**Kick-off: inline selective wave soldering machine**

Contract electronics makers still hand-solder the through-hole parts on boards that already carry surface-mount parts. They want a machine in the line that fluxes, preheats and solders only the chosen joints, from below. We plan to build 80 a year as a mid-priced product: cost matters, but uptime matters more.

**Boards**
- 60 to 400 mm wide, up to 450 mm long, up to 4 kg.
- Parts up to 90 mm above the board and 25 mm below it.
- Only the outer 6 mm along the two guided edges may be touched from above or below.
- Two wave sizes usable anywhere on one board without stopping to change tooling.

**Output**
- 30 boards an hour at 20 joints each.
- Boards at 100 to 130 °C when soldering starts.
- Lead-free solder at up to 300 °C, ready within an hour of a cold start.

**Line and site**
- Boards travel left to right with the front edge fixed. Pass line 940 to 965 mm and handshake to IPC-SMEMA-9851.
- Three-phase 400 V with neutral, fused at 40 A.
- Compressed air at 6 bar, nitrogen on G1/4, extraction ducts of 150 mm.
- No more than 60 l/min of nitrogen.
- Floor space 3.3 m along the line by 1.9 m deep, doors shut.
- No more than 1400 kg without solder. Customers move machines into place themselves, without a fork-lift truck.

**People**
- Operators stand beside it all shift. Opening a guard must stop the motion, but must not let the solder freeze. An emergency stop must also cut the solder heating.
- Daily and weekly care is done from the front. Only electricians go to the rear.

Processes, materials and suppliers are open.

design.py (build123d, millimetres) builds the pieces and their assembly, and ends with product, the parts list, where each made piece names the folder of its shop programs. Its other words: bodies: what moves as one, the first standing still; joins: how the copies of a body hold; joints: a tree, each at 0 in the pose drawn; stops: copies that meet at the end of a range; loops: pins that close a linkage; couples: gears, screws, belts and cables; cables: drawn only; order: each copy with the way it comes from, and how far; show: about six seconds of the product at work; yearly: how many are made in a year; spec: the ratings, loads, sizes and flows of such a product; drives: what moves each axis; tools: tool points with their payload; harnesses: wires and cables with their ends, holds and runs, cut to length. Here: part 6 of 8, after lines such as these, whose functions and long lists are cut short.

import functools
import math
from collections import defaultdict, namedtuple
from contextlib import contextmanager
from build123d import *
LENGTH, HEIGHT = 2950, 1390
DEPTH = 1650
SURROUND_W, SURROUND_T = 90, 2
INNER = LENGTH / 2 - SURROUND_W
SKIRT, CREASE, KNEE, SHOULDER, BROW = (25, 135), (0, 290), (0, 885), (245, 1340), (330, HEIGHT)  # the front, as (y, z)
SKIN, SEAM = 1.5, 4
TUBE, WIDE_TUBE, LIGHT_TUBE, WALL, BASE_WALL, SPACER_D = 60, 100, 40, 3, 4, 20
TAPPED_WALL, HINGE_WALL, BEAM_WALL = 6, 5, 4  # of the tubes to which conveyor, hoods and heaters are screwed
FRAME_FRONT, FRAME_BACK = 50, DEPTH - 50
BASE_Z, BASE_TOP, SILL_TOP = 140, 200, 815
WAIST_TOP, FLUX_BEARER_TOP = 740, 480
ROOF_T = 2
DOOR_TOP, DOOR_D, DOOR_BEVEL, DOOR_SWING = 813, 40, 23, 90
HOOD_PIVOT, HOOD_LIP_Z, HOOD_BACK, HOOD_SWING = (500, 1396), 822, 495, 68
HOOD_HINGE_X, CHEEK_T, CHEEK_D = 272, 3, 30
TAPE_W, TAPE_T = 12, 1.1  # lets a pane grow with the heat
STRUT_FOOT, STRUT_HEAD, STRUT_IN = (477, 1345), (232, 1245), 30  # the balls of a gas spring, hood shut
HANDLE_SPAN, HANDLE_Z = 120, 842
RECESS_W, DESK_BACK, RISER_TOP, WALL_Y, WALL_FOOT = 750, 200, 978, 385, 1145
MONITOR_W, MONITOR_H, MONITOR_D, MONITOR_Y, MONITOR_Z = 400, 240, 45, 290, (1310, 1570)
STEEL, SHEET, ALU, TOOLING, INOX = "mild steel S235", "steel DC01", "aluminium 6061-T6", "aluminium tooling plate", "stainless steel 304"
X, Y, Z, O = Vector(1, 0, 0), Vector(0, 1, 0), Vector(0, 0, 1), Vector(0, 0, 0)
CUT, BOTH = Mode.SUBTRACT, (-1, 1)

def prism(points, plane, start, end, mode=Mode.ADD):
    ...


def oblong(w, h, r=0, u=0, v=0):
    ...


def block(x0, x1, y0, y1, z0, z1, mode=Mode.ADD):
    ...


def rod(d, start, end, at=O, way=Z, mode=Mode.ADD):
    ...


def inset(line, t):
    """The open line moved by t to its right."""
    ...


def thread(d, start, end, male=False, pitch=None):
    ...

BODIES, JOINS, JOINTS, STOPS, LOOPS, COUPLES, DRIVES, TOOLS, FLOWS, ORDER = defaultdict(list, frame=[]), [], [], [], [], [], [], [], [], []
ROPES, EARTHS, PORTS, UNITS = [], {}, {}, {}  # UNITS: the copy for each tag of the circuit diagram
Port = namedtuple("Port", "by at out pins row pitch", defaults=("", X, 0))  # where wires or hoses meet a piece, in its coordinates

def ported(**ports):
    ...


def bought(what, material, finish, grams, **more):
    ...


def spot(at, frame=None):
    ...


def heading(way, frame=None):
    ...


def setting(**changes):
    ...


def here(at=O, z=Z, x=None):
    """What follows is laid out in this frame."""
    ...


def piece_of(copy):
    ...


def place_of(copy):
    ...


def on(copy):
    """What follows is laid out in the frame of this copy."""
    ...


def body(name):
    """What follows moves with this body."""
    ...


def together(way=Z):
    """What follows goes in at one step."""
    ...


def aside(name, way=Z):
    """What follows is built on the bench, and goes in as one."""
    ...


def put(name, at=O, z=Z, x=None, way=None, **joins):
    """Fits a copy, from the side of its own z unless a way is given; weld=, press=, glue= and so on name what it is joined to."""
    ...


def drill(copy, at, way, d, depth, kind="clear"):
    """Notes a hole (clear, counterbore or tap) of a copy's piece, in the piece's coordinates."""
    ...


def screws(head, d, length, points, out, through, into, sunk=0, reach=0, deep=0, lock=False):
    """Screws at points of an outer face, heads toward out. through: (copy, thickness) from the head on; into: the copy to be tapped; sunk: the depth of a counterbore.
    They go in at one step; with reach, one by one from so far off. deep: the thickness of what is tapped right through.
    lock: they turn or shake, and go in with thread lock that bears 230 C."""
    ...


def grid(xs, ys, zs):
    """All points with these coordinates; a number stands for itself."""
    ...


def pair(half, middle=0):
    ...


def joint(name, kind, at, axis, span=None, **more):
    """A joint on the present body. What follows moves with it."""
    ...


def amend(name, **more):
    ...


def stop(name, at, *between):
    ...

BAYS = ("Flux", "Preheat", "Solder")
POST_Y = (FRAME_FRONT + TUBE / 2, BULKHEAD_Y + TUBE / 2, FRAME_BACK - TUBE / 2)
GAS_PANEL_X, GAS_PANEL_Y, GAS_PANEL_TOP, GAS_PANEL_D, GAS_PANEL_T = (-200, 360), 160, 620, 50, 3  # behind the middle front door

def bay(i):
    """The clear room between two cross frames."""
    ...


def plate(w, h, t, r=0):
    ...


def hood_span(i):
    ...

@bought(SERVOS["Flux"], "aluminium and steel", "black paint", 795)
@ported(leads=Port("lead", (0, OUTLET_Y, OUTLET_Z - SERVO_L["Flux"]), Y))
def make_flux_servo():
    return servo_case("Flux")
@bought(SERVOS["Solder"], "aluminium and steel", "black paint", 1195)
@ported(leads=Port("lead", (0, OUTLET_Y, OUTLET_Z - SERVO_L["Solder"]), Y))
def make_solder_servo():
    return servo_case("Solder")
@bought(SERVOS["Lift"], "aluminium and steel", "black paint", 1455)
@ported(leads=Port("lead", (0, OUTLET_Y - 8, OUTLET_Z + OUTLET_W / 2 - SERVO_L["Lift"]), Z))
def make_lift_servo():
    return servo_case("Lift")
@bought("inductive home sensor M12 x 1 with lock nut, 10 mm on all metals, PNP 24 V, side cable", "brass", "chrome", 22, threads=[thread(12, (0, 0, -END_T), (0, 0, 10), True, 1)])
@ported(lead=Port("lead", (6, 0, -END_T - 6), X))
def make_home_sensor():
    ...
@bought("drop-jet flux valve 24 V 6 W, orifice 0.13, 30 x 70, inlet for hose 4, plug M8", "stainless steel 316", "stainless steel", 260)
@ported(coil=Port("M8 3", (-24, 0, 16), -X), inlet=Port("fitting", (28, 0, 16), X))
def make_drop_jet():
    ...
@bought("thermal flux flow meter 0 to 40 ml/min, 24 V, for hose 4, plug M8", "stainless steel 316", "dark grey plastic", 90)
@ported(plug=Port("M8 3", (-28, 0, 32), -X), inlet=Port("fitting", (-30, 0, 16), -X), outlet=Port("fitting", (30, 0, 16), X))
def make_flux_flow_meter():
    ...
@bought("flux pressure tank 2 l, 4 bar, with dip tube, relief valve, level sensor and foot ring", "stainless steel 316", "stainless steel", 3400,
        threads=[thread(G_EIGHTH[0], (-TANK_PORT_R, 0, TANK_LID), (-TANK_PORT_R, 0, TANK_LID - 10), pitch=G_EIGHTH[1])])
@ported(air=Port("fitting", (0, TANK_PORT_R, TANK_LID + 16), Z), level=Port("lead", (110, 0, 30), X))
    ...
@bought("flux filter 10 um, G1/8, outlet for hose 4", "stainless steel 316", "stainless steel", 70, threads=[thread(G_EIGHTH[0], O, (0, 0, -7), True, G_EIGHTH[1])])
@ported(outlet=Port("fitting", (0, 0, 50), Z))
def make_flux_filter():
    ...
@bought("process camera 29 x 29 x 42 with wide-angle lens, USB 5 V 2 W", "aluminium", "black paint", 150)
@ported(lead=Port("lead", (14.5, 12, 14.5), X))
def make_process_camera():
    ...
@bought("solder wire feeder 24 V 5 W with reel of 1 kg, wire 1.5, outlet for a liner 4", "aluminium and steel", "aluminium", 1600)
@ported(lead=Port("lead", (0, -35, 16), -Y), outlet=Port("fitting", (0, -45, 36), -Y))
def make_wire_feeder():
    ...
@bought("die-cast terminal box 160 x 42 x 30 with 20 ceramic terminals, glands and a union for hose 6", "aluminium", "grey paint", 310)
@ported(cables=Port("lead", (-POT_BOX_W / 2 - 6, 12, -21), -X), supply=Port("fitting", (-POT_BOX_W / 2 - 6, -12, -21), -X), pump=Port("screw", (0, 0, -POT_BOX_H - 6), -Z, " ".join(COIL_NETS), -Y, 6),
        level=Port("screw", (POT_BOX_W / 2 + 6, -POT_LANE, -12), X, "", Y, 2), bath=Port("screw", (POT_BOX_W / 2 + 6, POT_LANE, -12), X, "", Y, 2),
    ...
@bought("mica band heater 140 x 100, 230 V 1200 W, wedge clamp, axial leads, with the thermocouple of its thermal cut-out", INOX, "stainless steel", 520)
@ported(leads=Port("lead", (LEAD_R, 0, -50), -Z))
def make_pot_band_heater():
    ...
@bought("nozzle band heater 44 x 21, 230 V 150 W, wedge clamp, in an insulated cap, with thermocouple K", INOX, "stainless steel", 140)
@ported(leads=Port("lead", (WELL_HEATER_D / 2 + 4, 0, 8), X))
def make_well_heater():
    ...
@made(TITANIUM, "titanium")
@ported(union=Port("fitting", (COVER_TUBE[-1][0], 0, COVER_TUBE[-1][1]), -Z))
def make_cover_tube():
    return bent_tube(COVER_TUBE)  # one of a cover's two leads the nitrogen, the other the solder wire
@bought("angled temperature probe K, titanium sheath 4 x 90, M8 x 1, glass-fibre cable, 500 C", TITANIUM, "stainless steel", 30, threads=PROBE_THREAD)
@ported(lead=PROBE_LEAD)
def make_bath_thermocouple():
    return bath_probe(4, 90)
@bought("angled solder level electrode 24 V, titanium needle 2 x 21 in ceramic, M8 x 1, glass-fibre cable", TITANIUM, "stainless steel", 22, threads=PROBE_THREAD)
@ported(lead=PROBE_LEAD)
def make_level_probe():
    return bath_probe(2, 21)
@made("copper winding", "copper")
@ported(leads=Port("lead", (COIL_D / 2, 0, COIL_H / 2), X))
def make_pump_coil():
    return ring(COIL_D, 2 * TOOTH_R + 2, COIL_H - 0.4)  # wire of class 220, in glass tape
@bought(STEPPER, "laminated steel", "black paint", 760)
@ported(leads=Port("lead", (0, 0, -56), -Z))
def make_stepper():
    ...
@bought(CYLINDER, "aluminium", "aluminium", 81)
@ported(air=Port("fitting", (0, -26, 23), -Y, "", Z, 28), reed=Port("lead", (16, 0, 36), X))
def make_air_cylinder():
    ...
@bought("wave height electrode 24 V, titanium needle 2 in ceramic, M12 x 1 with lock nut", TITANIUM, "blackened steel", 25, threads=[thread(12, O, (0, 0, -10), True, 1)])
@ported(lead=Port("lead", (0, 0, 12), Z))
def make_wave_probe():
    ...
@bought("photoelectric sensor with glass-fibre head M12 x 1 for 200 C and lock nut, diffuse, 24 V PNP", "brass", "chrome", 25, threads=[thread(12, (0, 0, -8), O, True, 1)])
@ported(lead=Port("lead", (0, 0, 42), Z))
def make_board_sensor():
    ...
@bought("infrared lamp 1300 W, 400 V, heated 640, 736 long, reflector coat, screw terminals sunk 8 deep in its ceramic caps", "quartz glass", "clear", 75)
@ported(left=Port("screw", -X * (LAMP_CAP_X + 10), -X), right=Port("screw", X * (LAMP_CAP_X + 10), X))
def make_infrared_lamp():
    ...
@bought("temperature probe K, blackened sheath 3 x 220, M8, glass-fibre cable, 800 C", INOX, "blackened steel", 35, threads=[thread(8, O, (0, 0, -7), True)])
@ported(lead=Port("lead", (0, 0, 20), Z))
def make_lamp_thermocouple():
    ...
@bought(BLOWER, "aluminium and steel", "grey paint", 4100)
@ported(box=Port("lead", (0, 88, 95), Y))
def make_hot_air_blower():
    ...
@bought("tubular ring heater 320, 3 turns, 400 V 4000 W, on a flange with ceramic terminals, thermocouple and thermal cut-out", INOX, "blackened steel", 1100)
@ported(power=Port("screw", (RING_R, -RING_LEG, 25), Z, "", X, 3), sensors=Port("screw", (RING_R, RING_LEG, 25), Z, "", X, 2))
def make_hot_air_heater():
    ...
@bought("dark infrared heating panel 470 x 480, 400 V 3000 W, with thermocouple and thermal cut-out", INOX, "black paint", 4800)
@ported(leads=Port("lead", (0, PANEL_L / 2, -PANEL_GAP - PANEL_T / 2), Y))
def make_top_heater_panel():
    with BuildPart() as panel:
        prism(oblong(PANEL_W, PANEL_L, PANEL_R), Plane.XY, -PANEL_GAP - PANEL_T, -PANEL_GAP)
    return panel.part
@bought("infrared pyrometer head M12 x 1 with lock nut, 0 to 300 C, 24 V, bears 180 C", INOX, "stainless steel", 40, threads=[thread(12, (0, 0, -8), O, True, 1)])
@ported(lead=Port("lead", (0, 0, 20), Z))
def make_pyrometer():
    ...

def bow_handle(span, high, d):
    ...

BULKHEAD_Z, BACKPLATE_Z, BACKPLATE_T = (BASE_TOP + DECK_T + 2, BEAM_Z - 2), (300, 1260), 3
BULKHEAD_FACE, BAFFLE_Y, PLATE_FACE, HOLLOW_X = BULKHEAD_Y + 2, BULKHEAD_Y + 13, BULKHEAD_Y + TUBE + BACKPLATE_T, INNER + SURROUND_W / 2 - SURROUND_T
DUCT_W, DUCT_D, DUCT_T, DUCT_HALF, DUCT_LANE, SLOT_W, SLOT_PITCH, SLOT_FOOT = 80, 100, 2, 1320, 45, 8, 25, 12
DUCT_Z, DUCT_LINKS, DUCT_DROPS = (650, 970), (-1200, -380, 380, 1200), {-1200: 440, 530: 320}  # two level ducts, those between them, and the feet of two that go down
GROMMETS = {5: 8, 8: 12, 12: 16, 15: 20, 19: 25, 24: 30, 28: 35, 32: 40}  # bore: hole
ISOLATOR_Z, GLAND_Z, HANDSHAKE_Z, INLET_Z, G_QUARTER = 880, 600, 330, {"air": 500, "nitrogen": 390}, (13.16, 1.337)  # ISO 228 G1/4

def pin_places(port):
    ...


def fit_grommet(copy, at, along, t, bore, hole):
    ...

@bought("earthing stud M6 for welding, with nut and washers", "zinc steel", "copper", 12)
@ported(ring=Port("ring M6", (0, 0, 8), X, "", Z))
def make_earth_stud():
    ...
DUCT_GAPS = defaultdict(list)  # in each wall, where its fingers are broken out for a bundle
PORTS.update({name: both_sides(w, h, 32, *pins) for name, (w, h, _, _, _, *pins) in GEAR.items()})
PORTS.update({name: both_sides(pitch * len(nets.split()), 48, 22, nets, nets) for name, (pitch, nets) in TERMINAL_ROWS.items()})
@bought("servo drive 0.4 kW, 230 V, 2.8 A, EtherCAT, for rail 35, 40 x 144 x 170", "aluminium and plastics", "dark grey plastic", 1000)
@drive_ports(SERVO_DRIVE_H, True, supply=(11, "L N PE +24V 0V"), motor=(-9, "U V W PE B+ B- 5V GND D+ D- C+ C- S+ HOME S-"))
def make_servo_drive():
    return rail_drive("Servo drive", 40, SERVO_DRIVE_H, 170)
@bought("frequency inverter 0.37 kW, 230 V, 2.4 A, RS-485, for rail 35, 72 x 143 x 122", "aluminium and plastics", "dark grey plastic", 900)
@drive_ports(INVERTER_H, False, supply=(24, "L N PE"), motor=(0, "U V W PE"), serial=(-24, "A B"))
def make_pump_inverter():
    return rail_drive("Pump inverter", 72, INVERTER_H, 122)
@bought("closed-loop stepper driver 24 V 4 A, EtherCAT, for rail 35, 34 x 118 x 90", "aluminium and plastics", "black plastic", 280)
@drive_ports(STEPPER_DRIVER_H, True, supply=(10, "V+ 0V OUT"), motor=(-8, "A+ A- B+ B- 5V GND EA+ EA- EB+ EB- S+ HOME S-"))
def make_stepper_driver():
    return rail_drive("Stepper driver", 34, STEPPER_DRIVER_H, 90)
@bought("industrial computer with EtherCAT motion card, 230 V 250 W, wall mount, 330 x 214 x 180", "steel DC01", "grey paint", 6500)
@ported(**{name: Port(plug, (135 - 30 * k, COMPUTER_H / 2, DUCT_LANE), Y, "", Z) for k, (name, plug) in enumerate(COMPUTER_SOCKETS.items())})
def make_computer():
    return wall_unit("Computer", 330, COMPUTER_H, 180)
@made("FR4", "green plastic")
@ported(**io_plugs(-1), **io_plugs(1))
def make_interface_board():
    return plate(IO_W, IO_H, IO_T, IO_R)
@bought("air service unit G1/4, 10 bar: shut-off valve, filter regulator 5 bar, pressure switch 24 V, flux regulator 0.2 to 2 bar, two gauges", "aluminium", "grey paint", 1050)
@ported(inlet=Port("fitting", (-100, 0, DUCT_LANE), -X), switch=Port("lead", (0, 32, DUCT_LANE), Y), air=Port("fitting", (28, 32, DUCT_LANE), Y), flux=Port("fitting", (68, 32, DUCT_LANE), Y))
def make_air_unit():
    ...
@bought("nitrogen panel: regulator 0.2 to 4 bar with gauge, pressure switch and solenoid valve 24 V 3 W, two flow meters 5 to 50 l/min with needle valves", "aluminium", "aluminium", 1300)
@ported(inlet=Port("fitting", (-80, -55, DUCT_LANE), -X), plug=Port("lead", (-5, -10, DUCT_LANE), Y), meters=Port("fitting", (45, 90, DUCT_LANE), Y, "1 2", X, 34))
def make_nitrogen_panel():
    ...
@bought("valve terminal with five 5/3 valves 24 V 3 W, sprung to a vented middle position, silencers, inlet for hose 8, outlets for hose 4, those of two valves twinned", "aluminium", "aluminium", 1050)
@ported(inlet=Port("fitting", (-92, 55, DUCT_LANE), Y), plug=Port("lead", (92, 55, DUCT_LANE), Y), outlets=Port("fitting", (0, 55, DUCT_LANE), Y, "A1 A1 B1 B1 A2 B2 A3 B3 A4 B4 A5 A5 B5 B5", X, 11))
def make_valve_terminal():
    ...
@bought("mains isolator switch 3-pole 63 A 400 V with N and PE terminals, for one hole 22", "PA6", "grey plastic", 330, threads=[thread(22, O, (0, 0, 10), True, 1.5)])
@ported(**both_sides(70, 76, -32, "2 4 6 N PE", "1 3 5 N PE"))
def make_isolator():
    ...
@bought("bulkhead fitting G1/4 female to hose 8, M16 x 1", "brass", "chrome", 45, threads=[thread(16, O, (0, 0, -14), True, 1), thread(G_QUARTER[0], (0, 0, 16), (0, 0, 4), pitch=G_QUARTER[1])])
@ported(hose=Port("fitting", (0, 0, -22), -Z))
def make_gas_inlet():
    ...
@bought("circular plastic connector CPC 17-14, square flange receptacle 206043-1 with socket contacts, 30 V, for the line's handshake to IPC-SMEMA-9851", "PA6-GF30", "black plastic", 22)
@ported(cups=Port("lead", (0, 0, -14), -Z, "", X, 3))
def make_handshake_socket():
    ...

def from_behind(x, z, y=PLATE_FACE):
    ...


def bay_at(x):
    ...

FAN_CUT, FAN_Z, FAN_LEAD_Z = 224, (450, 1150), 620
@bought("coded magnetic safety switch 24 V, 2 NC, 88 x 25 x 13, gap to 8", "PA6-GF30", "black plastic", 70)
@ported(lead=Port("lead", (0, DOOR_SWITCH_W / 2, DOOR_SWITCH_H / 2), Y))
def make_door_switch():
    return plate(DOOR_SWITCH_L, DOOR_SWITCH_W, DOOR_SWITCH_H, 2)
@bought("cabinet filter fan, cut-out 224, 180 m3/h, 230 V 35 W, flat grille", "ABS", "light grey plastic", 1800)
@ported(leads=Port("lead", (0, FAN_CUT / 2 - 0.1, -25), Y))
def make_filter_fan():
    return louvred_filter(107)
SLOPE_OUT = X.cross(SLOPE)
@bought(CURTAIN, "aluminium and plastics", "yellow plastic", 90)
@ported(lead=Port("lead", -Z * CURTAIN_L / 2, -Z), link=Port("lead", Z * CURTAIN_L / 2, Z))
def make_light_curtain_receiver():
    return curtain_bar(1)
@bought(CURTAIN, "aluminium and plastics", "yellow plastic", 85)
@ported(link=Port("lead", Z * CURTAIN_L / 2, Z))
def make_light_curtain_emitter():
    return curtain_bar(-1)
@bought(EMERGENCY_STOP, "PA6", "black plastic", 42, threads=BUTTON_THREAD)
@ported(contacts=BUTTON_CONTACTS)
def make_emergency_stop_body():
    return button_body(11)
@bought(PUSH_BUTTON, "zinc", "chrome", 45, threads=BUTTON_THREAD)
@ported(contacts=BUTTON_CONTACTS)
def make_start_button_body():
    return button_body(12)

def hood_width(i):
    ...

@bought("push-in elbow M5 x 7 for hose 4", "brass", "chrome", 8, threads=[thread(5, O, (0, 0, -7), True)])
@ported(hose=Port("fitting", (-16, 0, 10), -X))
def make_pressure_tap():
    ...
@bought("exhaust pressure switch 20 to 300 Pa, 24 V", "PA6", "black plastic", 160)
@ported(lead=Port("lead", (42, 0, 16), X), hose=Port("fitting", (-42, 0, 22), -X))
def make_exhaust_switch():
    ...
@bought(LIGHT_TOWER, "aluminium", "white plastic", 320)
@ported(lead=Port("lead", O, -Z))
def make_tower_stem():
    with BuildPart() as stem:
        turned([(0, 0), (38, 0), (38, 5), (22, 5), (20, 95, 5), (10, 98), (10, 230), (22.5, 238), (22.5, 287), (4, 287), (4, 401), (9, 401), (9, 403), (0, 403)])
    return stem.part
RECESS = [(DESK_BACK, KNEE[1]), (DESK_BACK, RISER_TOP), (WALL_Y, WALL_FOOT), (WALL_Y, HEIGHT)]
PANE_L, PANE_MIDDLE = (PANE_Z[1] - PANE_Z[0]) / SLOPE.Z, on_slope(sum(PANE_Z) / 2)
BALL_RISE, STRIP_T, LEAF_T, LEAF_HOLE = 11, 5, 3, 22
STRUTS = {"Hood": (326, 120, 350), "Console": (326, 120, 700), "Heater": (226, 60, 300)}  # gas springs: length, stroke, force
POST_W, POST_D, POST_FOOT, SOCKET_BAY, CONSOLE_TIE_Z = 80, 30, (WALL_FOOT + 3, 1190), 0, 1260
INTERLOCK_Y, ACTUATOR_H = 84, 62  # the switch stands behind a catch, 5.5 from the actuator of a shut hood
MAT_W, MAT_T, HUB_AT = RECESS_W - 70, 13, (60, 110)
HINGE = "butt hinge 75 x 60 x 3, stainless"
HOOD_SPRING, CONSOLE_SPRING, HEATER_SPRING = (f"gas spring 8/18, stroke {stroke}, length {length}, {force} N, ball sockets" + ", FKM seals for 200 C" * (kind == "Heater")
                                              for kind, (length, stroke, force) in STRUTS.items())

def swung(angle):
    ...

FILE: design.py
@bought("monitor 17.3 inch, 230 V 18 W, VESA 100", "ABS", "black plastic", 2100)
@ported(mains=Port("C13", (120, SOCKET_BAY, -33), -Y), video=Port("HDMI", (88, SOCKET_BAY, -33), -Y))
def make_monitor():
    with BuildPart() as monitor:  # the screen looks along z
        prism(oblong(MONITOR_W, MONITOR_H, 4), Plane.XY, -20, 0)
        prism(oblong(280, 180, 20), Plane.XY, -MONITOR_D, -20)
        block(70, 140, -90, SOCKET_BAY, -MONITOR_D, -20, CUT)  # the sockets look down
        prism(oblong(130, 130, 8), Plane.XY, MONITOR_Y + POST_D + 4 - WALL_Y, -MONITOR_D)
        prism(oblong(MONITOR_W - 16, MONITOR_H - 24, 0, 0, 4), Plane.XY, -1.5, 0, CUT)
    return monitor.part


@bought("compact USB keyboard 285 x 120", "ABS", "grey plastic", 380)
@ported(lead=Port("lead", (95, 53, 11), Z))
def make_keyboard():
    with BuildPart() as keyboard:
        prism(oblong(285, 120, 8), Plane.XY, 0, 11)
        with Locations((0, 0, 12.5)), GridLocations(19, 19, 14, 5):
            Box(16, 16, 3)
    return keyboard.part


def desk_unit(w, d, h, r):
    with BuildPart() as unit:
        prism(oblong(w, d, r + 4), Plane.XY, 0, h)
        fillet(unit.faces().sort_by(Axis.Z)[-1].edges(), r)
    return unit.part


@bought("USB mouse", "ABS", "black plastic", 90)
@ported(lead=Port("lead", (-54, 0, 6), -X))
def make_mouse():
    return desk_unit(108, 62, 34, 22)


@bought("USB code reader", "ABS", "black plastic", 110)
@ported(lead=Port("lead", (0, 24, 12), Y))
def make_code_reader():
    return desk_unit(66, 48, 25, 3)


@bought("USB jog dial", "ABS", "black plastic", 70)
@ported(lead=Port("lead", (-21, 0, 6), -X))
def make_jog_dial():
    return desk_unit(42, 42, 30, 12)


@bought("bow handle 120, tapped M5", "aluminium", "chrome", 45)
def make_hood_handle():
    return bow_handle(HANDLE_SPAN, 34, 10)


def hinge_leaf(way, knuckles, pin):
    with BuildPart() as leaf:  # about the pin
        block(-37.5, 37.5, way * 6.5, way * 30, -6, LEAF_T - 6)
        for x0, x1 in knuckles:
            rod(11, x0, x1, way=X)
            block(x0, x1, 0, way * 7, -5.9, LEAF_T - 6)
        rod(5 if pin else 5.1, -37.5, 37.5, way=X, mode=Mode.ADD if pin else CUT)
    return leaf.part


@bought(HINGE, INOX, "stainless steel", 80)
def make_fixed_hinge_leaf():
    return hinge_leaf(1, ((-37.5, -18), (18, 37.5)), True)


@bought(HINGE, INOX, "stainless steel", 65)
def make_moving_hinge_leaf():
    return hinge_leaf(-1, ((-17.8, 17.8),), False)


def ball_socket(way):
    rod(16, -3, 7)
    rod(10, 6, 20, way=way)
    Sphere(5.1, mode=CUT)


def spring_tube(kind):
    end = STRUTS[kind][0] - STRUTS[kind][1] - 21
    with BuildPart() as piece:  # from its ball along x
        rod(18, 20, end, way=X)
        rod(15.1, 26, end - 15, way=X, mode=CUT)
        rod(8.1, 26, end, way=X, mode=CUT)
        ball_socket(X)
    return piece.part


def spring_rod(kind):
    piston = STRUTS[kind][1] + 36
    with BuildPart() as piece:  # from its ball along -x; the piston ends the stroke
        rod(8, 20, piston, way=-X)
        rod(15, piston, piston + 10, way=-X)
        ball_socket(-X)
    return piece.part


def ball_stud():
    with BuildPart() as stud:  # about its ball
        with BuildSketch(Plane.XY.offset(-BALL_RISE)):
            RegularPolygon(4, 6, major_radius=False)
        extrude(amount=4)
        rod(5.4, -BALL_RISE, 0)
        rod(6, -BALL_RISE - 12.5, -BALL_RISE)
        Sphere(5)
    return stud.part


STUD_THREAD = [thread(6, (0, 0, -BALL_RISE), (0, 0, -BALL_RISE - 12.5), True)]


@bought(HOOD_SPRING, STEEL, "black paint", 115)
def make_hood_gas_spring_tube():
    return spring_tube("Hood")


@bought(HOOD_SPRING, "steel C45", "chrome", 80)
def make_hood_gas_spring_rod():
    return spring_rod("Hood")


@bought(HOOD_SPRING, "zinc steel", "zinc steel", 9, threads=STUD_THREAD)
def make_hood_spring_stud():
    return ball_stud()


@bought(CONSOLE_SPRING, STEEL, "black paint", 115)
def make_console_gas_spring_tube():
    return spring_tube("Console")


@bought(CONSOLE_SPRING, "steel C45", "chrome", 80)
def make_console_gas_spring_rod():
    return spring_rod("Console")


@bought(CONSOLE_SPRING, "zinc steel", "zinc steel", 9, threads=STUD_THREAD)
def make_console_spring_stud():
    return ball_stud()


@bought(HEATER_SPRING, INOX, "stainless steel", 90)
def make_heater_gas_spring_tube():
    return spring_tube("Heater")


@bought(HEATER_SPRING, "steel C45", "chrome", 55)
def make_heater_gas_spring_rod():
    return spring_rod("Heater")


@bought(HEATER_SPRING, "zinc steel", "zinc steel", 9, threads=STUD_THREAD)
def make_heater_spring_stud():
    return ball_stud()


def fit_gas_spring(kind, lid, hand, foot, head, out, way):
    """From a ball on the frame to one on the lid; their studs look along out."""
    (full, stroke, _), along, length, spring = STRUTS[kind], (foot - head).normalized(), (foot - head).length, f"{lid} {hand} spring"
    with together(way):
        put(f"{kind} spring stud", foot, out, along)
        with body(lid):
            put(f"{kind} spring stud", head, out, along)
            with joint(f"{spring} tube", "hinge", head, X):
                barrel = put(f"{kind} gas spring tube", head, out, along)
                with joint(f"{spring} rod", "slide", foot, along, (round(full - length - stroke, 2), round(full - length, 2))):
                    piston = put(f"{kind} gas spring rod", foot, out, along)
    LOOPS.append({"between": [f"{spring} rod", "frame"], "at": spot(foot), "axis": [1, 0, 0]})
    return barrel, piston


@bought("magnetic catch 48 x 48 x 7, 40 N", "brass", "brass", 60)
def make_hood_catch():
    return plate(48, 48, HOOD_LIP_Z - SILL_TOP, 4)


@bought("coded safety switch 24 V, 2 NC, 40 x 30 x 85, gap to 8", "PA6-GF30", "#cfc98a plastic", 140)
@ported(lead=Port("lead", (0, 15, 20), Y))
def make_hood_interlock_switch():
    with BuildPart() as switch:
        block(-32, 32, -15, 15, 0, 3)
        prism(oblong(40, 30, 3), Plane.XY, 3, 65)
        prism(oblong(30, 26, 3), Plane.XY, 65, 85)
    return switch.part


@bought("coded actuator for a safety switch, 36 x 14 x 62", "PA6-GF30", "light grey plastic", 40)
def make_hood_interlock_actuator():
    return plate(36, 14, ACTUATOR_H, 3)


@bought("USB hub 5 V, four ports, 100 x 40 x 20, with lead and adhesive pad", "ABS", "black plastic", 70)
@ported(lead=Port("lead", (0, 20, 10), Y), **{f"usb {k}": Port("USB-A", (22 * k - 55, -20, 10), -Y) for k in range(1, 5)})
def make_console_hub():
    return plate(100, 40, 20, 4)


@bought("glass-fibre heat mat 13, faced with aluminium foil, self-adhesive, cut to 680 x 280", "glass fibre felt", "aluminium", 420)
def make_console_heat_mat():
    line = inset([(DESK_BACK, RISER_TOP - 20), *RECESS[1:3], (WALL_Y, WALL_FOOT + 12)], SKIN)
    with BuildPart() as mat:  # between the desk's slope and the preheaters
        prism([line[0], (*line[1], SKIN), (*line[2], 2 * SKIN), line[3], *inset(line, MAT_T)[::-1]], Plane.YZ, *pair(MAT_W / 2))
    return mat.part


def fit_monitors(desk):
    put("Console heat mat", way=Y, glue=desk)
    put("Console hub", (*HUB_AT, KNEE[1] - SKIN), -Z, glue=desk)  # under the desk, where the fresh air comes in
    EARTHS[desk] = put("Earth stud", (150, WALL_Y + SKIN, CONSOLE_TIE_Z + 20), Y, -X, weld=desk)
    with aside("monitor stand", -Y):
        foot = put("Monitor foot", (-95, WALL_Y - LIGHT_TUBE / 2, POST_FOOT[0] + LIGHT_TUBE / 2))
        post = put("Monitor post", (0, WALL_Y - POST_D / 2, POST_FOOT[0] + LIGHT_TUBE), weld=foot)
        plates = [put("Monitor plate", (0, WALL_Y - POST_D, z), -Y, weld=post) for z in MONITOR_Z]
        for z, mount in zip(MONITOR_Z, plates):
            screws("Button", 4, 10, grid(pair(50), WALL_Y - POST_D, pair(50, z)), Y, [(mount, 4)], put("Monitor", (0, MONITOR_Y, z), -Y))
    for member, xs, z in ((foot, pair(70), POST_FOOT[0] + LIGHT_TUBE / 2), (post, pair(22), HEIGHT - 50)):
        screws("Button", 6, 12, grid(xs, WALL_Y + SKIN, z), Y, [(desk, SKIN)], member)
    for piece, x, y in (("Keyboard", -68, 135), ("Mouse", 155, 85), ("Code reader", 255, 55), ("Jog dial", 315, 135)):
        put(piece, (x - sum(hood_span(1)) / 2, y, KNEE[1]), rests=desk)


def fit_hood(f, i, name, opened):
    half, kind, turn = hood_width(i) / 2, "Console" if i == 1 else "Hood", swung(opened)
    interlock = {"Hood": -258, "Console": -412}[kind]
    with here(X * sum(hood_span(i)) / 2):
        for x in pair(HOOD_HINGE_X):
            catch = put("Hood catch", (x, 44, SILL_TOP))
            screws("Button", 4, 12, [(x, 61, HOOD_LIP_Z)], Z, [(catch, HOOD_LIP_Z - SILL_TOP)], f["sill"])
        with here((interlock, INTERLOCK_Y, SILL_TOP)):
            screws("Button", 4, 8, grid(pair(26), 0, 3), Z, [(put("Hood interlock switch"), 3)], f["sill"])
        joint(name, "hinge", (0, *HOOD_PIVOT), -X, (-opened, HOOD_SWING - opened))
        with body(name), here(turn), aside(name):
            if kind == "Hood":
                skin = put(f"{BAYS[i]} hood")
                edges = (skin, skin)
            else:
                skin, edges = put("Console desk"), []
                for side in BOTH:
                    edges.append(put("Console wing", X * side * (half + RECESS_W / 2) / 2, way=X * side, weld=skin))
                    put("Recess side", X * side * (RECESS_W + SKIN) / 2, way=X * side, weld=[skin, edges[-1]])
            strip = put("Hinge strip", (0, HOOD_PIVOT[0] - LEAF_HOLE, HEIGHT - SKIN - STRIP_T), way=-Z, weld=skin)
            for side, edge in zip(BOTH, edges):
                cheek = put("Hood cheek", X * side * (half - CHEEK_T / 2), way=X * side, weld=edge)
                put("Strut boss", (side * (half - CHEEK_T), *STRUT_HEAD), X * -side, way=X * -side * 20, weld=cheek)
            with here((0, 0, HANDLE_Z), -Y):
                screws("Button", 5, 10, grid(pair(HANDLE_SPAN / 2), 0, -SKIN), -Z, [(skin, SKIN)], put("Hood handle"))
            put("Hood interlock actuator", (interlock, SKIN, KNEE[1] - 15), Y, glue=edges[0])
            if kind == "Hood":
                tape = put(f"{BAYS[i]} window tape", PANE_MIDDLE, SLOPE_OUT, glue=skin)
                put(f"{BAYS[i]} window", PANE_MIDDLE + SLOPE_OUT * TAPE_T, SLOPE_OUT, glue=tape)
            else:
                fit_monitors(skin)
        for x in pair(HOOD_HINGE_X):
            with together((Y * opened / HOOD_SWING + Z).normalized()):
                fixed = put("Fixed hinge leaf", (x, *HOOD_PIVOT))
                with body(name), here(turn):
                    moving = put("Moving hinge leaf", (x, *HOOD_PIVOT))
            screws("Button", 5, 10, grid(pair(25, x), HOOD_PIVOT[0] + LEAF_HOLE, HEIGHT + LEAF_T), Z, [(fixed, LEAF_T), (f["roofs"][i], ROOF_T)], f["beams"][0])
            with body(name), here(turn):
                screws("Button", 5, 10, grid(pair(25, x), HOOD_PIVOT[0] - LEAF_HOLE, HEIGHT + LEAF_T), Z, [(moving, LEAF_T), (skin, SKIN)], strip)
        for side, hand in zip(BOTH, ("left", "right")):
            foot, head = Vector(side * (half - STRUT_IN), *STRUT_FOOT), (turn * Pos(side * (half - STRUT_IN), *STRUT_HEAD)).position
            inward = X * -side
            barrel, piston = fit_gas_spring(kind, name, hand, foot, head, inward, inward if opened else [inward * (15 if kind == "Console" else 60), -Z * 60, Y * 520])
        amend(name, holds_by=[barrel, piston])
        stop(name, -opened, skin, catch)
        stop(name, HOOD_SWING - opened, barrel, piston)  # the gas springs are right out


# ---------------------------------------------------------------- Harnesses: how they are listed and laid

HARNESSES, TAKEN = [], set()
WIRES = {"10 mm2": 6.1, "4 mm2": 4.2, "2.5 mm2": 3.7, "1.5 mm2": 3, "0.75 mm2": 2.3, "1.5 mm2 PTFE": 2.2, "0.5 mm2 PTFE": 1.3}  # across
CABLES = {  # kind, and across
    "mains": ("5x10 cable", 18.4), "cord": ("3x0.75 cable", 5.7), "heater": ("4x1.5 silicone cable", 8), "blower": ("3x0.75 silicone cable", 5.7), "pot heater": ("4x1 chain cable", 6.9),
    "motor": ("4x0.75 screened chain cable", 6.9), "braked motor": ("6x0.5 screened chain cable", 7.2), "stepper": ("4x0.5 chain cable", 5.6), "encoder": ("6x0.14 screened chain cable", 5),
    "sensor": ("3x0.25 chain cable", 4.3), "hot sensor": ("3x0.25 PTFE cable", 3.5), "pair": ("2x0.14 chain cable", 3.5), "control": ("4x0.25 cable", 4.7), "valves": ("6x0.25 cable", 5.6), "analogue": ("3x0.25 screened PTFE cable", 4),
    "serial": ("2x0.25 screened twisted cable", 4.7), "cut-out": ("2x0.5 silicone cable", 5), "probe": ("2x0.22 PTFE cable", 3), "moving probe": ("2x0.22 PTFE flex cable", 3), "type K": ("2x0.22 thermocouple cable", 3.5),
    "moving type K": ("2x0.22 thermocouple chain cable", 4.1), "twin type K": ("4x0.22 thermocouple chain cable", 4.8), "patch": ("Cat6", 5.5), "usb": ("USB cable", 3.5), "moving usb": ("USB chain cable", 3.5), "video": ("HDMI cable", 5),
    "hose 4": ("black FEP hose 4x2.5", 4), "hose 6": ("black PU hose 6x4", 6), "hose 8": ("black PU hose 8x5.5", 8), "PTFE 4": ("white PTFE hose 4x2", 4), "PTFE 6": ("white PTFE hose 6x4", 6),
}
CORES = ("brown", "black", "grey", "white", "violet", "orange")
NET_COLOURS = {"PE": "green-yellow", "N": "blue"}
PLUG_LENGTHS = {"M8 3": 30, "RJ45": 22, "USB-A": 24, "HDMI": 30, "C13": 44, "D-sub 9": 34, "ferrule": 5, "ring M6": 11, "grommet": 3, "gland": 15}


def into_duct(at, out):
    """The corners from a terminal, socket or grommet to the middle of a level duct."""
    level = min(DUCT_Z, key=lambda z: abs(z - at.Z - 100 * out.Z))
    if abs(out.Y) < 0.5:
        return [Vector(at.X, at.Y, level)]
    y = max(at.Y + 30, PLATE_FACE + DUCT_LANE) if at.Y < PLATE_FACE + DUCT_D else PLATE_FACE + DUCT_LANE
    return [Vector(at.X, y, z) for z in dict.fromkeys((round(at.Z), level))]


def through_ducts(start, end):
    a, b = into_duct(*start), into_duct(*end)[::-1]
    if a[-1].Z == b[0].Z:
        return a + b
    link = min((x for x in DUCT_LINKS if not any(0.1 < abs(x - p.X) < DUCT_W for p in (a[-1], b[0]))), key=lambda x: abs(x - a[-1].X) + abs(x - b[0].X))
    return a + [Vector(link, p.Y, p.Z) for p in (a[-1], b[0]) if abs(link - p.X) > 0.1] + b

class Harness:
    """An end is a copy ("Air cylinder-1", or "Air cylinder-1:reed" for a further port), or a unit's tag with its terminals ("K1.2 4 6"; "X3'.PE" for those below).
    A hold looks the way that the runs go on. What lay() leaves unjoined is led through the ducts of the electrical room."""

    def __init__(self, name, after=None, late=None):
        """after: the copy after which it is laid, if not the last one; late: the copy after which what lies in a surround is connected."""
        self.entry = {"name": name, "after": after or ORDER[-1]["put"][-1], "ends": {}, "holds": {}, "runs": [], "wires": [], "cables": []}
        self.nodes, self.ways, self.lines, self.counts, self.seats, self.gate, self.late = {}, [], [], defaultdict(int), {}, None, late

    def __enter__(self):
        return self

    def end(self, name, copy, key):
        port, frame = PORTS[piece_of(copy)][key], place_of(copy)
        self.nodes[name] = Vector(spot(port.at, frame)), Vector(heading(port.out, frame))
        plain = {"on": copy, "by": port.by, "at": spot(port.at, frame), "out": heading(port.out, frame), **({"pitch": port.pitch} if port.pitch and not port.pins else {}),
                 **({"row": heading(port.row, frame)} if abs(port.row.dot(port.out)) < 0.5 else {}), **({"keyed": "labels"} if port.by == "M8 3" else {})}
        return self.entry["ends"].setdefault(name, {"board": copy, "ref": key, "fitted_in_place": True, "keyed": "coding keys"} if port.by == "board" else plain)

    def terminals(self, where, count):
        """The end, its pins, and their nets if it names any."""
        if "." not in where:
            copy, _, key = where.partition(":")
            if where not in self.nodes:
                self.end(where, copy, key or next(iter(PORTS[piece_of(copy)])))
            self.counts[where] += count
            return where, [str(self.counts[where] - count + k + 1) for k in range(count)], []
        tag, labels = where.split(".")[0], where.split(".")[1].split()
        unit = tag.rstrip("'")
        copy = UNITS[unit]
        key, port = [(key, port) for key, port in PORTS[piece_of(copy)].items() if set(labels) <= set(port.pins.split())][-tag.endswith("'")]
        name, chosen = f"{unit} {key}", []
        end = self.end(name, copy, key)
        for label in labels:
            like = [k for k, pin in enumerate(port.pins.split()) if pin == label]
            chosen.append(min(like, key=lambda k: ((name, k) in TAKEN, abs(k - 1 - chosen[-1]) if chosen else k)))
            TAKEN.add((name, chosen[-1]))
        if port.by != "board":
            end.setdefault("pins", {}).update({str(k + 1): spot(pin_places(port)[k], place_of(copy)) for k in chosen})
            middle = sum(map(Vector, end["pins"].values()), O) / len(end["pins"])
            end["at"], self.nodes[name] = spot(middle, Location()), (middle, self.nodes[name][1])
        return name, [str(k + 1) for k in chosen], [label if label == "PE" or tag[0] == "X" or port.by == "board" else f"{unit}{label}" for label in labels]

    def wires(self, nets, size, amps, *stations, colour="black"):
        """Single wires, looped on from each station to the next. A bare tag stands for its terminals of these nets."""
        ends = [self.terminals(f"{where}.{nets}" if where.rstrip("'") in UNITS else where, len(nets.split())) for where in stations]
        for (a, firsts, _), (b, seconds, _) in zip(ends, ends[1:]):
            for net, first, second in zip(nets.split(), firsts, seconds):
                self.entry["wires"].append([net, f"{a}.{first}", f"{b}.{second}", f"{size} {NET_COLOURS.get(net, colour)}", amps * (net != "PE")])
                self.lines.append((a, b, WIRES[size]))

    def cable(self, name, start, end, amps=0.02, nets=""):
        """A cable, or as many hoses as there are outlets."""
        a, firsts, named = self.terminals(start, len(nets.split()) or 1)
        (b, seconds, _), (kind, d), nets = self.terminals(end, len(firsts)), CABLES[name], nets.split() or named
        line = {"kind": kind, "d": d, "from": a, "to": b}
        if "hose" in kind:
            lines = [{**line, "cores": [[f"{b} {second}", first, second, "white" if "PTFE" in kind else "black"]]} for first, second in zip(firsts, seconds)]
        elif nets:
            lines = [{**line, "cores": [[net, first, second, NET_COLOURS.get(net, colour), amps * (net != "PE")] for net, first, second, colour in zip(nets, firsts, seconds, CORES)]}]
        else:
            lines = [{**line, "amps": amps}]
        self.entry["cables"] += lines
        self.lines += [(a, b, d)] * len(lines)

    def hold(self, kind, at, along, **how):
        name = f"{kind} {len(self.entry['holds']) + 1}"
        self.entry["holds"][name], self.nodes[name] = how, (Vector(spot(at)), Vector(heading(Vector(along).normalized())))
        return name

    def fork(self, at, along):
        return self.hold("fork", at, along)

    def tie(self, copy, at, along, up, t=0, half=7):
        """On a face that looks up: a cable tie through two holes in a wall of this thickness, or, without one, a self-adhesive clip."""
        for side in BOTH if t else ():
            drill(copy, Vector(at) + along.cross(up) * half * side, -up, 5, t)
        name = self.hold("tie", at, along, tie=copy) if t else self.hold("clip", at, along, by="tape", on=copy)
        self.seats[name] = functools.partial(self.lift, name, Vector(heading(up)))
        return name

    def lash(self, copy, at, along, up):
        """A cable tie round the bundle and a bar."""
        name = self.hold("tie", at, along, tie=copy)
        self.seats[name] = functools.partial(self.lift, name, Vector(heading(up)))
        return name

    def lift(self, name, up, across):
        self.nodes[name] = self.nodes[name][0] + up * (across / 2 + 0.5), self.nodes[name][1]

    def grommet(self, copy, at, along, t, hole=0):
        """In the middle of a sheet. hole: what the plugs need."""
        name = self.hold("grommet", at, along)
        self.seats[name] = functools.partial(self.seal, name, copy, t, hole)
        return name

    def seal(self, name, copy, t, hole, across):
        (at, along), bore = self.nodes[name], min(bore for bore in GROMMETS if bore > 0.93 * across)
        hole, panel = max(hole, GROMMETS[bore]), f"{bay_at(at.X)} mounting plate-1"
        self.entry["holds"][name]["by"] = fit_grommet(copy, at, along, t, bore, hole)
        if "bulkhead" not in copy or not BACKPLATE_Z[0] < at.Z < BACKPLATE_Z[1]:
            return
        behind = Vector(at.X, PLATE_FACE, at.Z)
        if DUCT_DROPS.get(at.X, DUCT_Z[0]) <= at.Z <= DUCT_Z[0]:  # the duct's floor keeps the bundle off the plate's edge
            drill(panel, behind, -Y, hole + 10, BACKPLATE_T)
            drill("Wiring duct-1", behind, Y, hole + 4, DUCT_T)
        else:
            fit_grommet(panel, behind - Y * BACKPLATE_T / 2, Y, BACKPLATE_T, *min(size for size in GROMMETS.items() if size[0] > hole))

    def bulkhead(self, x, z):
        """The way out of the electrical room."""
        if abs(x) > INNER:
            self.gate = self.grommet(f"Surround baffle-{1 + (x > 0)}", (x, BAFFLE_Y + SURROUND_T / 2, z), -Y, SURROUND_T, hole=25)
        else:
            self.gate = self.grommet(f"{bay_at(x)} bulkhead-1", (x, BULKHEAD_FACE + SKIN / 2, z), -Y, SKIN)
        return self.gate

    def lay(self, last, *way, **how):
        """Ends and holds in turn, with the points and the mm of slack between them. Returns the last."""
        points, slack = [], 0
        for item in way:
            if isinstance(item, str):
                self.ways.append((last, item, points, slack, how))
                last, points, slack = item, [], 0
            elif isinstance(item, (int, float)):
                slack = item
            else:
                points.append(Vector(spot(item)))
        return last

    def path(self, start, end, before=None):
        if start == end:
            return [end]
        onward = [b if a == start else a for a, b, *_ in self.ways if start in (a, b) and before not in (a, b)]
        return next(([start, *rest] for node in onward if (rest := self.path(node, end, start))), [])

    def length(self, a, b, points, how):
        (start, out), (end, into) = self.nodes[a], self.nodes[b]
        if how.get("chain"):
            return math.pi * abs(end.Z - start.Z) / 2
        start, end = (at + way * PLUG_LENGTHS.get(self.entry["ends"].get(name, {}).get("by", name.split()[0]), 0) for name, at, way in ((a, start, out), (b, end, into)))
        return 1.01 * Edge.make_spline([start, *points, end], [out, -into if b in self.entry["ends"] else into]).length + 1

    def __exit__(self, *error):
        ends, section, count = self.entry["ends"], defaultdict(float), defaultdict(int)
        for a, b, _ in self.lines:
            if not self.path(a, b):
                a, b = (self.gate if self.path(self.gate, name) else name for name in (a, b))
                a, b = (b, a) if b == self.gate else (a, b)
                bridge = not self.entry["cables"] and self.nodes[a][0].Z > DUCT_Z[1] and (self.nodes[a][0] - self.nodes[b][0]).length < 100  # from drive to drive
                self.ways.append((a, b, through_ducts(self.nodes[a], self.nodes[b]), 0, {"dressed": True} if bridge else {"in": "Wiring duct-1"}))
        for a, b, d in self.lines:
            path = self.path(a, b)
            for place_on_way in (*path, *map(frozenset, zip(path, path[1:]))):
                section[place_on_way] += d * d
                count[place_on_way] += 1
        across = {key: math.sqrt(section[key]) * (1.2 if count[key] > 1 else 1) for key in section}
        with setting(frame=Location()):
            for name, seat in self.seats.items():
                seat(across[name])
            for name, hold in self.entry["holds"].items():
                hold.update(at=spot(self.nodes[name][0]), along=heading(self.nodes[name][1]))
            for a, b, points, slack, how in self.ways:
                free = "in" not in how and "dressed" not in how
                length = math.ceil(self.length(a, b, points, how) + slack) if free else 0
                cover = {"cover": "ties"} if count[frozenset((a, b))] > 3 and length > 200 and not how else {}
                self.entry["runs"].append({"via": [a, length, *map(spot, points), b], **cover, **how})
                if not free and points and points[0].Y > PLATE_FACE:
                    open_duct([self.nodes[a][0], *points, self.nodes[b][0]], across[frozenset((a, b))])
        for node in (*ends.values(), *self.entry["holds"].values()):
            if self.late and "on" in node and abs(node["at"][0]) > INNER:
                node["after"] = self.late
        HARNESSES.append(self.entry)


def open_duct(corners, across):
    """Breaks out the fingers where a run leaves a level duct."""
    for a, b in zip(corners, corners[1:]):
        for inside, other in ((a, b), (b, a)):
            if inside.Z in DUCT_Z and other.Z not in DUCT_Z and abs(inside.X) < DUCT_HALF and not (other.Z < inside.Z and any(abs(inside.X - x) < DUCT_W / 2 for x in DUCT_DROPS) and inside.Z == DUCT_Z[0]):
                DUCT_GAPS[inside.Z, 1 if other.Z > inside.Z else -1].append(pair(math.ceil(across / 2) + 5, round(inside.X)))


# ---------------------------------------------------------------- Wiring of the electrical room

def link(name, nets, size, amps, *stations, colour="black"):
    with Harness(name) as h:
        h.wires(nets, size, amps, *stations, colour=colour)


POT_AMPS = 5.9


def wire_power():
    link("Guarded feeder", "E1 E2 E3", "10 mm2", 30, "K3.2 4 6", "K1.1 3 5")
    link("Drive feeder", "E1 E2 E3", "10 mm2", 4, "K1.1 3 5", "F6.1 3 5")
    with Harness("Pot and control feeders") as h:
        for net, pin, breaker, amps in (("L1", 1, "F4", POT_AMPS), ("L2", 3, "F7", 5.6), ("L3", 5, "F5", POT_AMPS)):
            h.wires(net, "4 mm2", amps, f"K3.{pin}", f"{breaker}.1")
    with Harness("Frame earth") as h:
        h.wires("PE", "10 mm2", 0, "X1'", EARTHS["frame"])
        (start, out), (stud, _) = h.nodes["X1 bottom"], h.nodes[EARTHS["frame"]]
        h.lay("X1 bottom", *through_ducts((start, out), (stud, Y)), EARTHS["frame"], **{"in": "Wiring duct-1"})
    with Harness("Heater supply") as h:
        h.wires("H1 H2 H3", "10 mm2", 27, "K1.2 4 6", "F1.1 3 5")
        h.wires("H1 H2 H3", "4 mm2", 10.2, "F1.1 3 5", "F2.1 3 5", "F3.1 3 5")
    for k, (name, nets, size, amps, row) in enumerate((("Lamp", "LAMP1 LAMP2 LAMP3", "4 mm2", 17, "X4"), ("Hot air", "AIR1 AIR2 AIR3", "1.5 mm2", 5.8, "X3"),
                                                       ("Top heater", "TOP1 TOP2 TOP3", "1.5 mm2", 4.4, "X3")), 1):
        link(f"{name} breaker", " ".join(f"F{net}" for net in nets.split()), size, amps, f"F{k}.2 4 6", f"V{k}.1 3 5")
        link(f"{name} relay", nets, size, amps, f"V{k}.2 4 6", row)
    for k, name in enumerate(("Rear pot", "Front pot"), 1):
        link(f"{name} breaker", f"FPOT{k}", "1.5 mm2", POT_AMPS, f"F{3 + k}.2", f"K4.{2 * k - 1}")
        link(f"{name} contactor", f"KPOT{k}", "1.5 mm2", POT_AMPS, f"K4.{2 * k}", f"V{3 + k}.1")
        link(f"{name} relay", f"POT{k} WELL{k}", "1.5 mm2", 5.2, f"V{3 + k}.2 4", "X3")
    link("Heater return", "N PE", "4 mm2", 6, "X1'", "X3")
    link("Lamp earth", "PE", "4 mm2", 0, "X1", "X4")

    link("Drive supply", "D1 D2 D3", "1.5 mm2", 4, "F6.2 4 6", "K2.1 3 5")
    link("Drive return", "N PE", "4 mm2", 4, "X1", "X7'")
    with Harness("Drive neutrals and earths") as h:
        for k in (1, 2, 3, 4, 5, 6, 12, 13):
            h.wires("N PE", "2.5 mm2", 2, "X7'", f"T{k}")
    for k, drives in enumerate(((1, 2, 3), (4, 5, 6), (12, 13)), 1):
        link(f"Drive phase {k}", f"M{k}", "1.5 mm2", 4, f"K2.{2 * k}", *(f"T{drive}.L" for drive in drives))
    with Harness("Control mains") as h:
        h.wires("L", "1.5 mm2", 5.6, "F7.2", "G1", "X2")
        h.wires("N PE", "2.5 mm2", 2.5, "X1'", "G1")
    link("Outlet return", "N PE", "2.5 mm2", 2.5, "X1", "X2")
    link("Blower supply", "L", "1.5 mm2", 0.6, "X2", "X3")
    with Harness("Computer mains") as h:
        h.cable("cord", "X2'.L N PE", "Computer-1:mains", 1.2)


def wire_controls():
    link("24 V", "P24", "4 mm2", 16, "G1.+", "F9.1", "F8.1", colour="red")
    link("24 V earth", "PE", "4 mm2", 0, "G1.-", "X1")
    link("Stepper supply", "S24", "1.5 mm2", 9, "F8.2", "K2.7", colour="red")
    steppers, servos = [f"T{k}" for k in range(7, 12)], [f"T{k}" for k in range(1, 7)]
    with Harness("Stepper power") as h:
        h.wires("V+", "1.5 mm2", 7, "K2.8", *steppers, colour="red")
        h.wires("0V", "1.5 mm2", 7, "G1.-", *steppers, colour="white")
    with Harness("Servo logic and brakes") as h:
        h.wires("S24", "1.5 mm2", 2, "F8.2", *(f"{tag}.+24V" for tag in servos), colour="red")
        h.wires("0V", "1.5 mm2", 2, "G1.-", *servos, colour="white")
    with Harness("Control power") as h:
        h.wires("VIN", "0.75 mm2", 3.8, "F9.2", "A4.+24V", "A2.+24V", "A3.+24V", "A1", colour="red")
        h.wires("0V", "0.75 mm2", 3.8, "G1.-", "K2.A2", "A4", "A2", "A3", "A1'", colour="white")
    link("Coil return", "0V", "0.75 mm2", 0.5, "K2.A2", "K4.A2", "K3.A2", colour="white")
    with Harness("Drive enable") as h:  # the safety relay drops K2 and K3, each by an output of its own
        for net, start, end in (("RUN", "A4.14", "K2.A1"), ("MAIN", "A4.34", "K3.A1")):
            h.wires(net, "0.75 mm2", 0.3, start, end, colour="orange")
    with Harness("Mirror contacts") as h:  # it does not reset while one of the three is welded
        for k, (start, end) in enumerate((("A4.Y1", "K2.21"), ("K2.22", "K3.22"), ("K3.21", "K1.21"), ("K1.22", "A4.Y2")), 1):
            h.wires(f"CHECK{k}", "0.75 mm2", 0.02, start, end, colour="orange")
    with Harness("Curtain gating") as h:  # a curtain is bridged only while its chain hands a board over, and for 4 s at most
        for k, driver in enumerate(steppers[:2], 1):
            h.wires(f"GATE{k}", "0.75 mm2", 0.02, f"{driver}.OUT", f"A4.G{k}", colour="orange")
    with Harness("Pot enable") as h:  # only the emergency stops and the limiter drop K4, so the baths stay molten with the covers open
        for net, start, end in (("WARM1", "A4.44", "A3.23"), ("WARM2", "A3.24", "K4.A1")):
            h.wires(net, "0.75 mm2", 0.15, start, end, colour="orange")
    with Harness("Safe supply") as h:
        h.wires("+24V SAFE", "0.75 mm2", 1.6, "A1'", "A4.23 24", colour="orange")  # for valves, jet, wire feeders and K1
        h.wires("HEAT", "0.75 mm2", 0.3, "A1", "K1.A2", colour="orange")
    with Harness("Heater enable") as h:  # the safety relay, the limiter, either cut-out or the computer drops K1
        for net, start, end in (("SAFE", "A4.24", "A3.13"), ("HOT1", "A3.14", "X3"), ("HOT3", "X3", "K1.A1")):
            h.wires(net, "0.75 mm2", 0.3, start, end, colour="orange")
    link("Relay common", "COM", "0.75 mm2", 0.1, "A2", *(f"V{k}.A2" for k in range(5, 0, -1)), colour="white")
    with Harness("Heater control") as h:
        for k, relay in enumerate(("V1.A1", "V2.A1", "V3.A1", "V4.A1", "V4.A3", "V5.A1", "V5.A3"), 1):
            h.wires(f"Y{k}", "0.75 mm2", 0.02, "A2", relay, colour="violet")
    with Harness("Modbus") as h:
        for start, end in (("A2.A B", "Computer-1:serial"), ("A2.A B", "T12.A B"), ("T12.A B", "T13.A B"), ("T13.A B", "A1.BUSA BUSB")):
            h.cable("serial", start, end, nets="BUSA BUSB")
    with Harness("EtherCAT") as h:
        h.cable("patch", start := "Computer-1:bus", end := f"{UNITS['T1']}:bus in")
        top = h.nodes[end][0] + Z * 55
        h.lay(start, *through_ducts(h.nodes[start], (top - X * 60, -Z)), top - X * 60, top, end, **{"in": "Wiring duct-1"})
    for a, b in zip(servos + steppers, (servos + steppers)[1:]):
        with Harness(f"EtherCAT {b}") as h:
            h.cable("patch", start := f"{UNITS[a]}:bus out", end := f"{UNITS[b]}:bus in")
            h.lay(start, (h.nodes[start][0] + h.nodes[end][0]) / 2 + Z * 62, end)


def wire_services(f, late):
    with Harness("Valve coils") as h:
        for coil in ("VALVE", "BACK"):  # one coil of each valve drives its cylinders out, the other back
            h.cable("valves", "A1.SAFE " + " ".join(f"{coil}{k}" for k in range(1, 6)), "Valve terminal-1:plug", 0.6)
    with Harness("Air and nitrogen", late=late) as h:
        h.cable("hose 8", "Gas inlet-1", air := "Air unit-1")
        h.cable("hose 8", "Gas inlet-2", gas := "Nitrogen panel-1")
        h.cable("hose 8", f"{air}:air", "Valve terminal-1")
        h.cable("pair", "A1.+24V AIR", f"{air}:switch")
        h.cable("control", "A1.+24V GAS +24V PURGE", f"{gas}:plug", 0.13)
        x, y, front, top = bay(1)[1], GAS_PANEL_Y + GAS_PANEL_D / 2 + 4, GAS_PANEL_Y - DUCT_LANE, GAS_PANEL_TOP
        side = h.lay(h.bulkhead(x - 80, DUCT_Z[0]), *(h.tie(f["waist"][2], (x + 25, at, WAIST_TOP - TUBE), -Y, -Z, TAPPED_WALL) for at in (900, 640, 380)))
        first, second, third = (h.tie(f["gas panel"], (at, y, top), -X, Z, GAS_PANEL_T) for at in (330, 130, -150))
        h.lay(side, 10, first, second, third, (-210, y - 8, top + 2), (-255, front + 25, 560), (-220, front, 485), air)
        h.lay(first, (250, front + 5, top - 25), f"{gas}:plug")
        h.lay(second, (70, front + 15, top - 30), (95, front, 445), gas)
        for port in ("air", "switch"):
            h.lay(second, (h.nodes[f"{air}:{port}"][0].X + 25, front + 10, top - 10), f"{air}:{port}")


def wire_surrounds(f, late):
    with Harness("Feeder", late=late) as h:
        h.wires("L1 L2 L3", "10 mm2", 32, "Q1.2 4 6", "K3.1 3 5")
        h.wires("N PE", "10 mm2", 6, "Q1", "X1")
        h.gate = h.lay("Q1 top", (-HOLLOW_X, DEPTH - 34, DUCT_Z[1]), h.tie("Rear post-1", (-INNER, POST_Y[2] - 15, DUCT_Z[1]), -Y, -X, WALL), dressed=True)
        h.wires("PE", "10 mm2", 0, stud := EARTHS["Left surround-1"], "X1")
        h.lay(stud, (h.nodes[stud][0].X, DEPTH - 34, DUCT_Z[1]), h.gate, dressed=True)
    for k, (side, name, pins) in enumerate(((-1, "Upstream", "READY1 READY2 +24V UP"), (1, "Downstream", "OFFER1 OFFER2 +24V DOWN")), 1):
        with Harness(f"{name} handshake", late=late) as h:
            h.cable("control", f"A1.{pins}", socket := f"Handshake socket-{k}")
            tie = h.tie(f["rear"][3 * (side > 0)], (side * INNER, POST_Y[2] - 15, DUCT_Z[0]), -Y, X * side, WALL)
            h.gate = h.lay(socket, (side * (INNER + 20), FRAME_BACK - 15, HANDSHAKE_Z + 60), (side * (INNER + 10), FRAME_BACK, DUCT_Z[0] - 50), tie)


def wire_mains():
    with Harness("Mains cable") as h, from_behind(-HOLLOW_X, GLAND_Z, DEPTH):
        tail = spot((0, -140, 170))
        h.entry["ends"]["supply"], h.nodes["supply"] = {"by": "open", "at": tail, "out": heading(Y)}, (Vector(tail), Z)
        h.cable("mains", "Q1'.1 3 5 N PE", "supply", 32)
        h.lay("supply", (0, -40, 130), h.hold("gland", Z * 20, -Z, by="Mains gland-1"), (0, 100, -95), 15, "Q1 bottom")


def wire_fans(f):
    for k, (door_name, rib, side) in enumerate((("Flux rear door-1", "Rear door rib-1", -1), ("Solder rear door-1", "Rear door rib-5", 1)), 1):
        with Harness(f"Fan {k}") as h:
            h.cable("cord", "X2'.L N PE", fan := f"Filter fan-{k}", 0.2)
            h.wires("PE", "2.5 mm2", 0, "X2'", stud := EARTHS[door_name])
            h.gate = h.tie(f["rear"][3 * (side > 0)], (side * (INNER - TUBE), POST_Y[2] - 10, DUCT_Z[1] - 50), Y, X * -side, WALL)
            with on(rib):
                tie = h.tie(rib, (side * SKIN / 2, DOOR_D / 2, FAN_LEAD_Z + 80), -Z, X * side, SKIN)
            h.lay(h.gate, (side * (INNER - 85), FRAME_BACK + 15, DUCT_Z[1] - 130), 30, tie, cover="spiral")
            clip = h.lay(tie, 5, h.tie(door_name, (side * (INNER - 220), DEPTH - SKIN, FAN_LEAD_Z), X * -side, -Y))
            h.lay(clip, fan)
            h.lay(clip, stud)
    with Harness("Door earth") as h:
        h.wires("PE", "2.5 mm2", 0, "X2", stud := EARTHS["Preheat rear door-1"])
        h.gate = h.tie(f["rear"][1], (bay(1)[0], POST_Y[2] - 10, DUCT_Z[1] - 50), Y, X, WALL)
        h.lay(h.gate, (bay(1)[0] - 5, FRAME_BACK + 18, DUCT_Z[1] - 120), 20, stud)


# ---------------------------------------------------------------- Wiring of the tables

def wire_axis(h, tag, servo, home):
    braked = servo.startswith("Lift")
    h.cable("braked motor" if braked else "motor", f"{tag}.U V W PE" + " B+ B-" * braked, servo, 2.8)
    h.cable("encoder", f"{tag}.5V GND D+ D- C+ C-", servo, 0.15)
    h.cable("sensor", f"{tag}.S+ HOME S-", home)
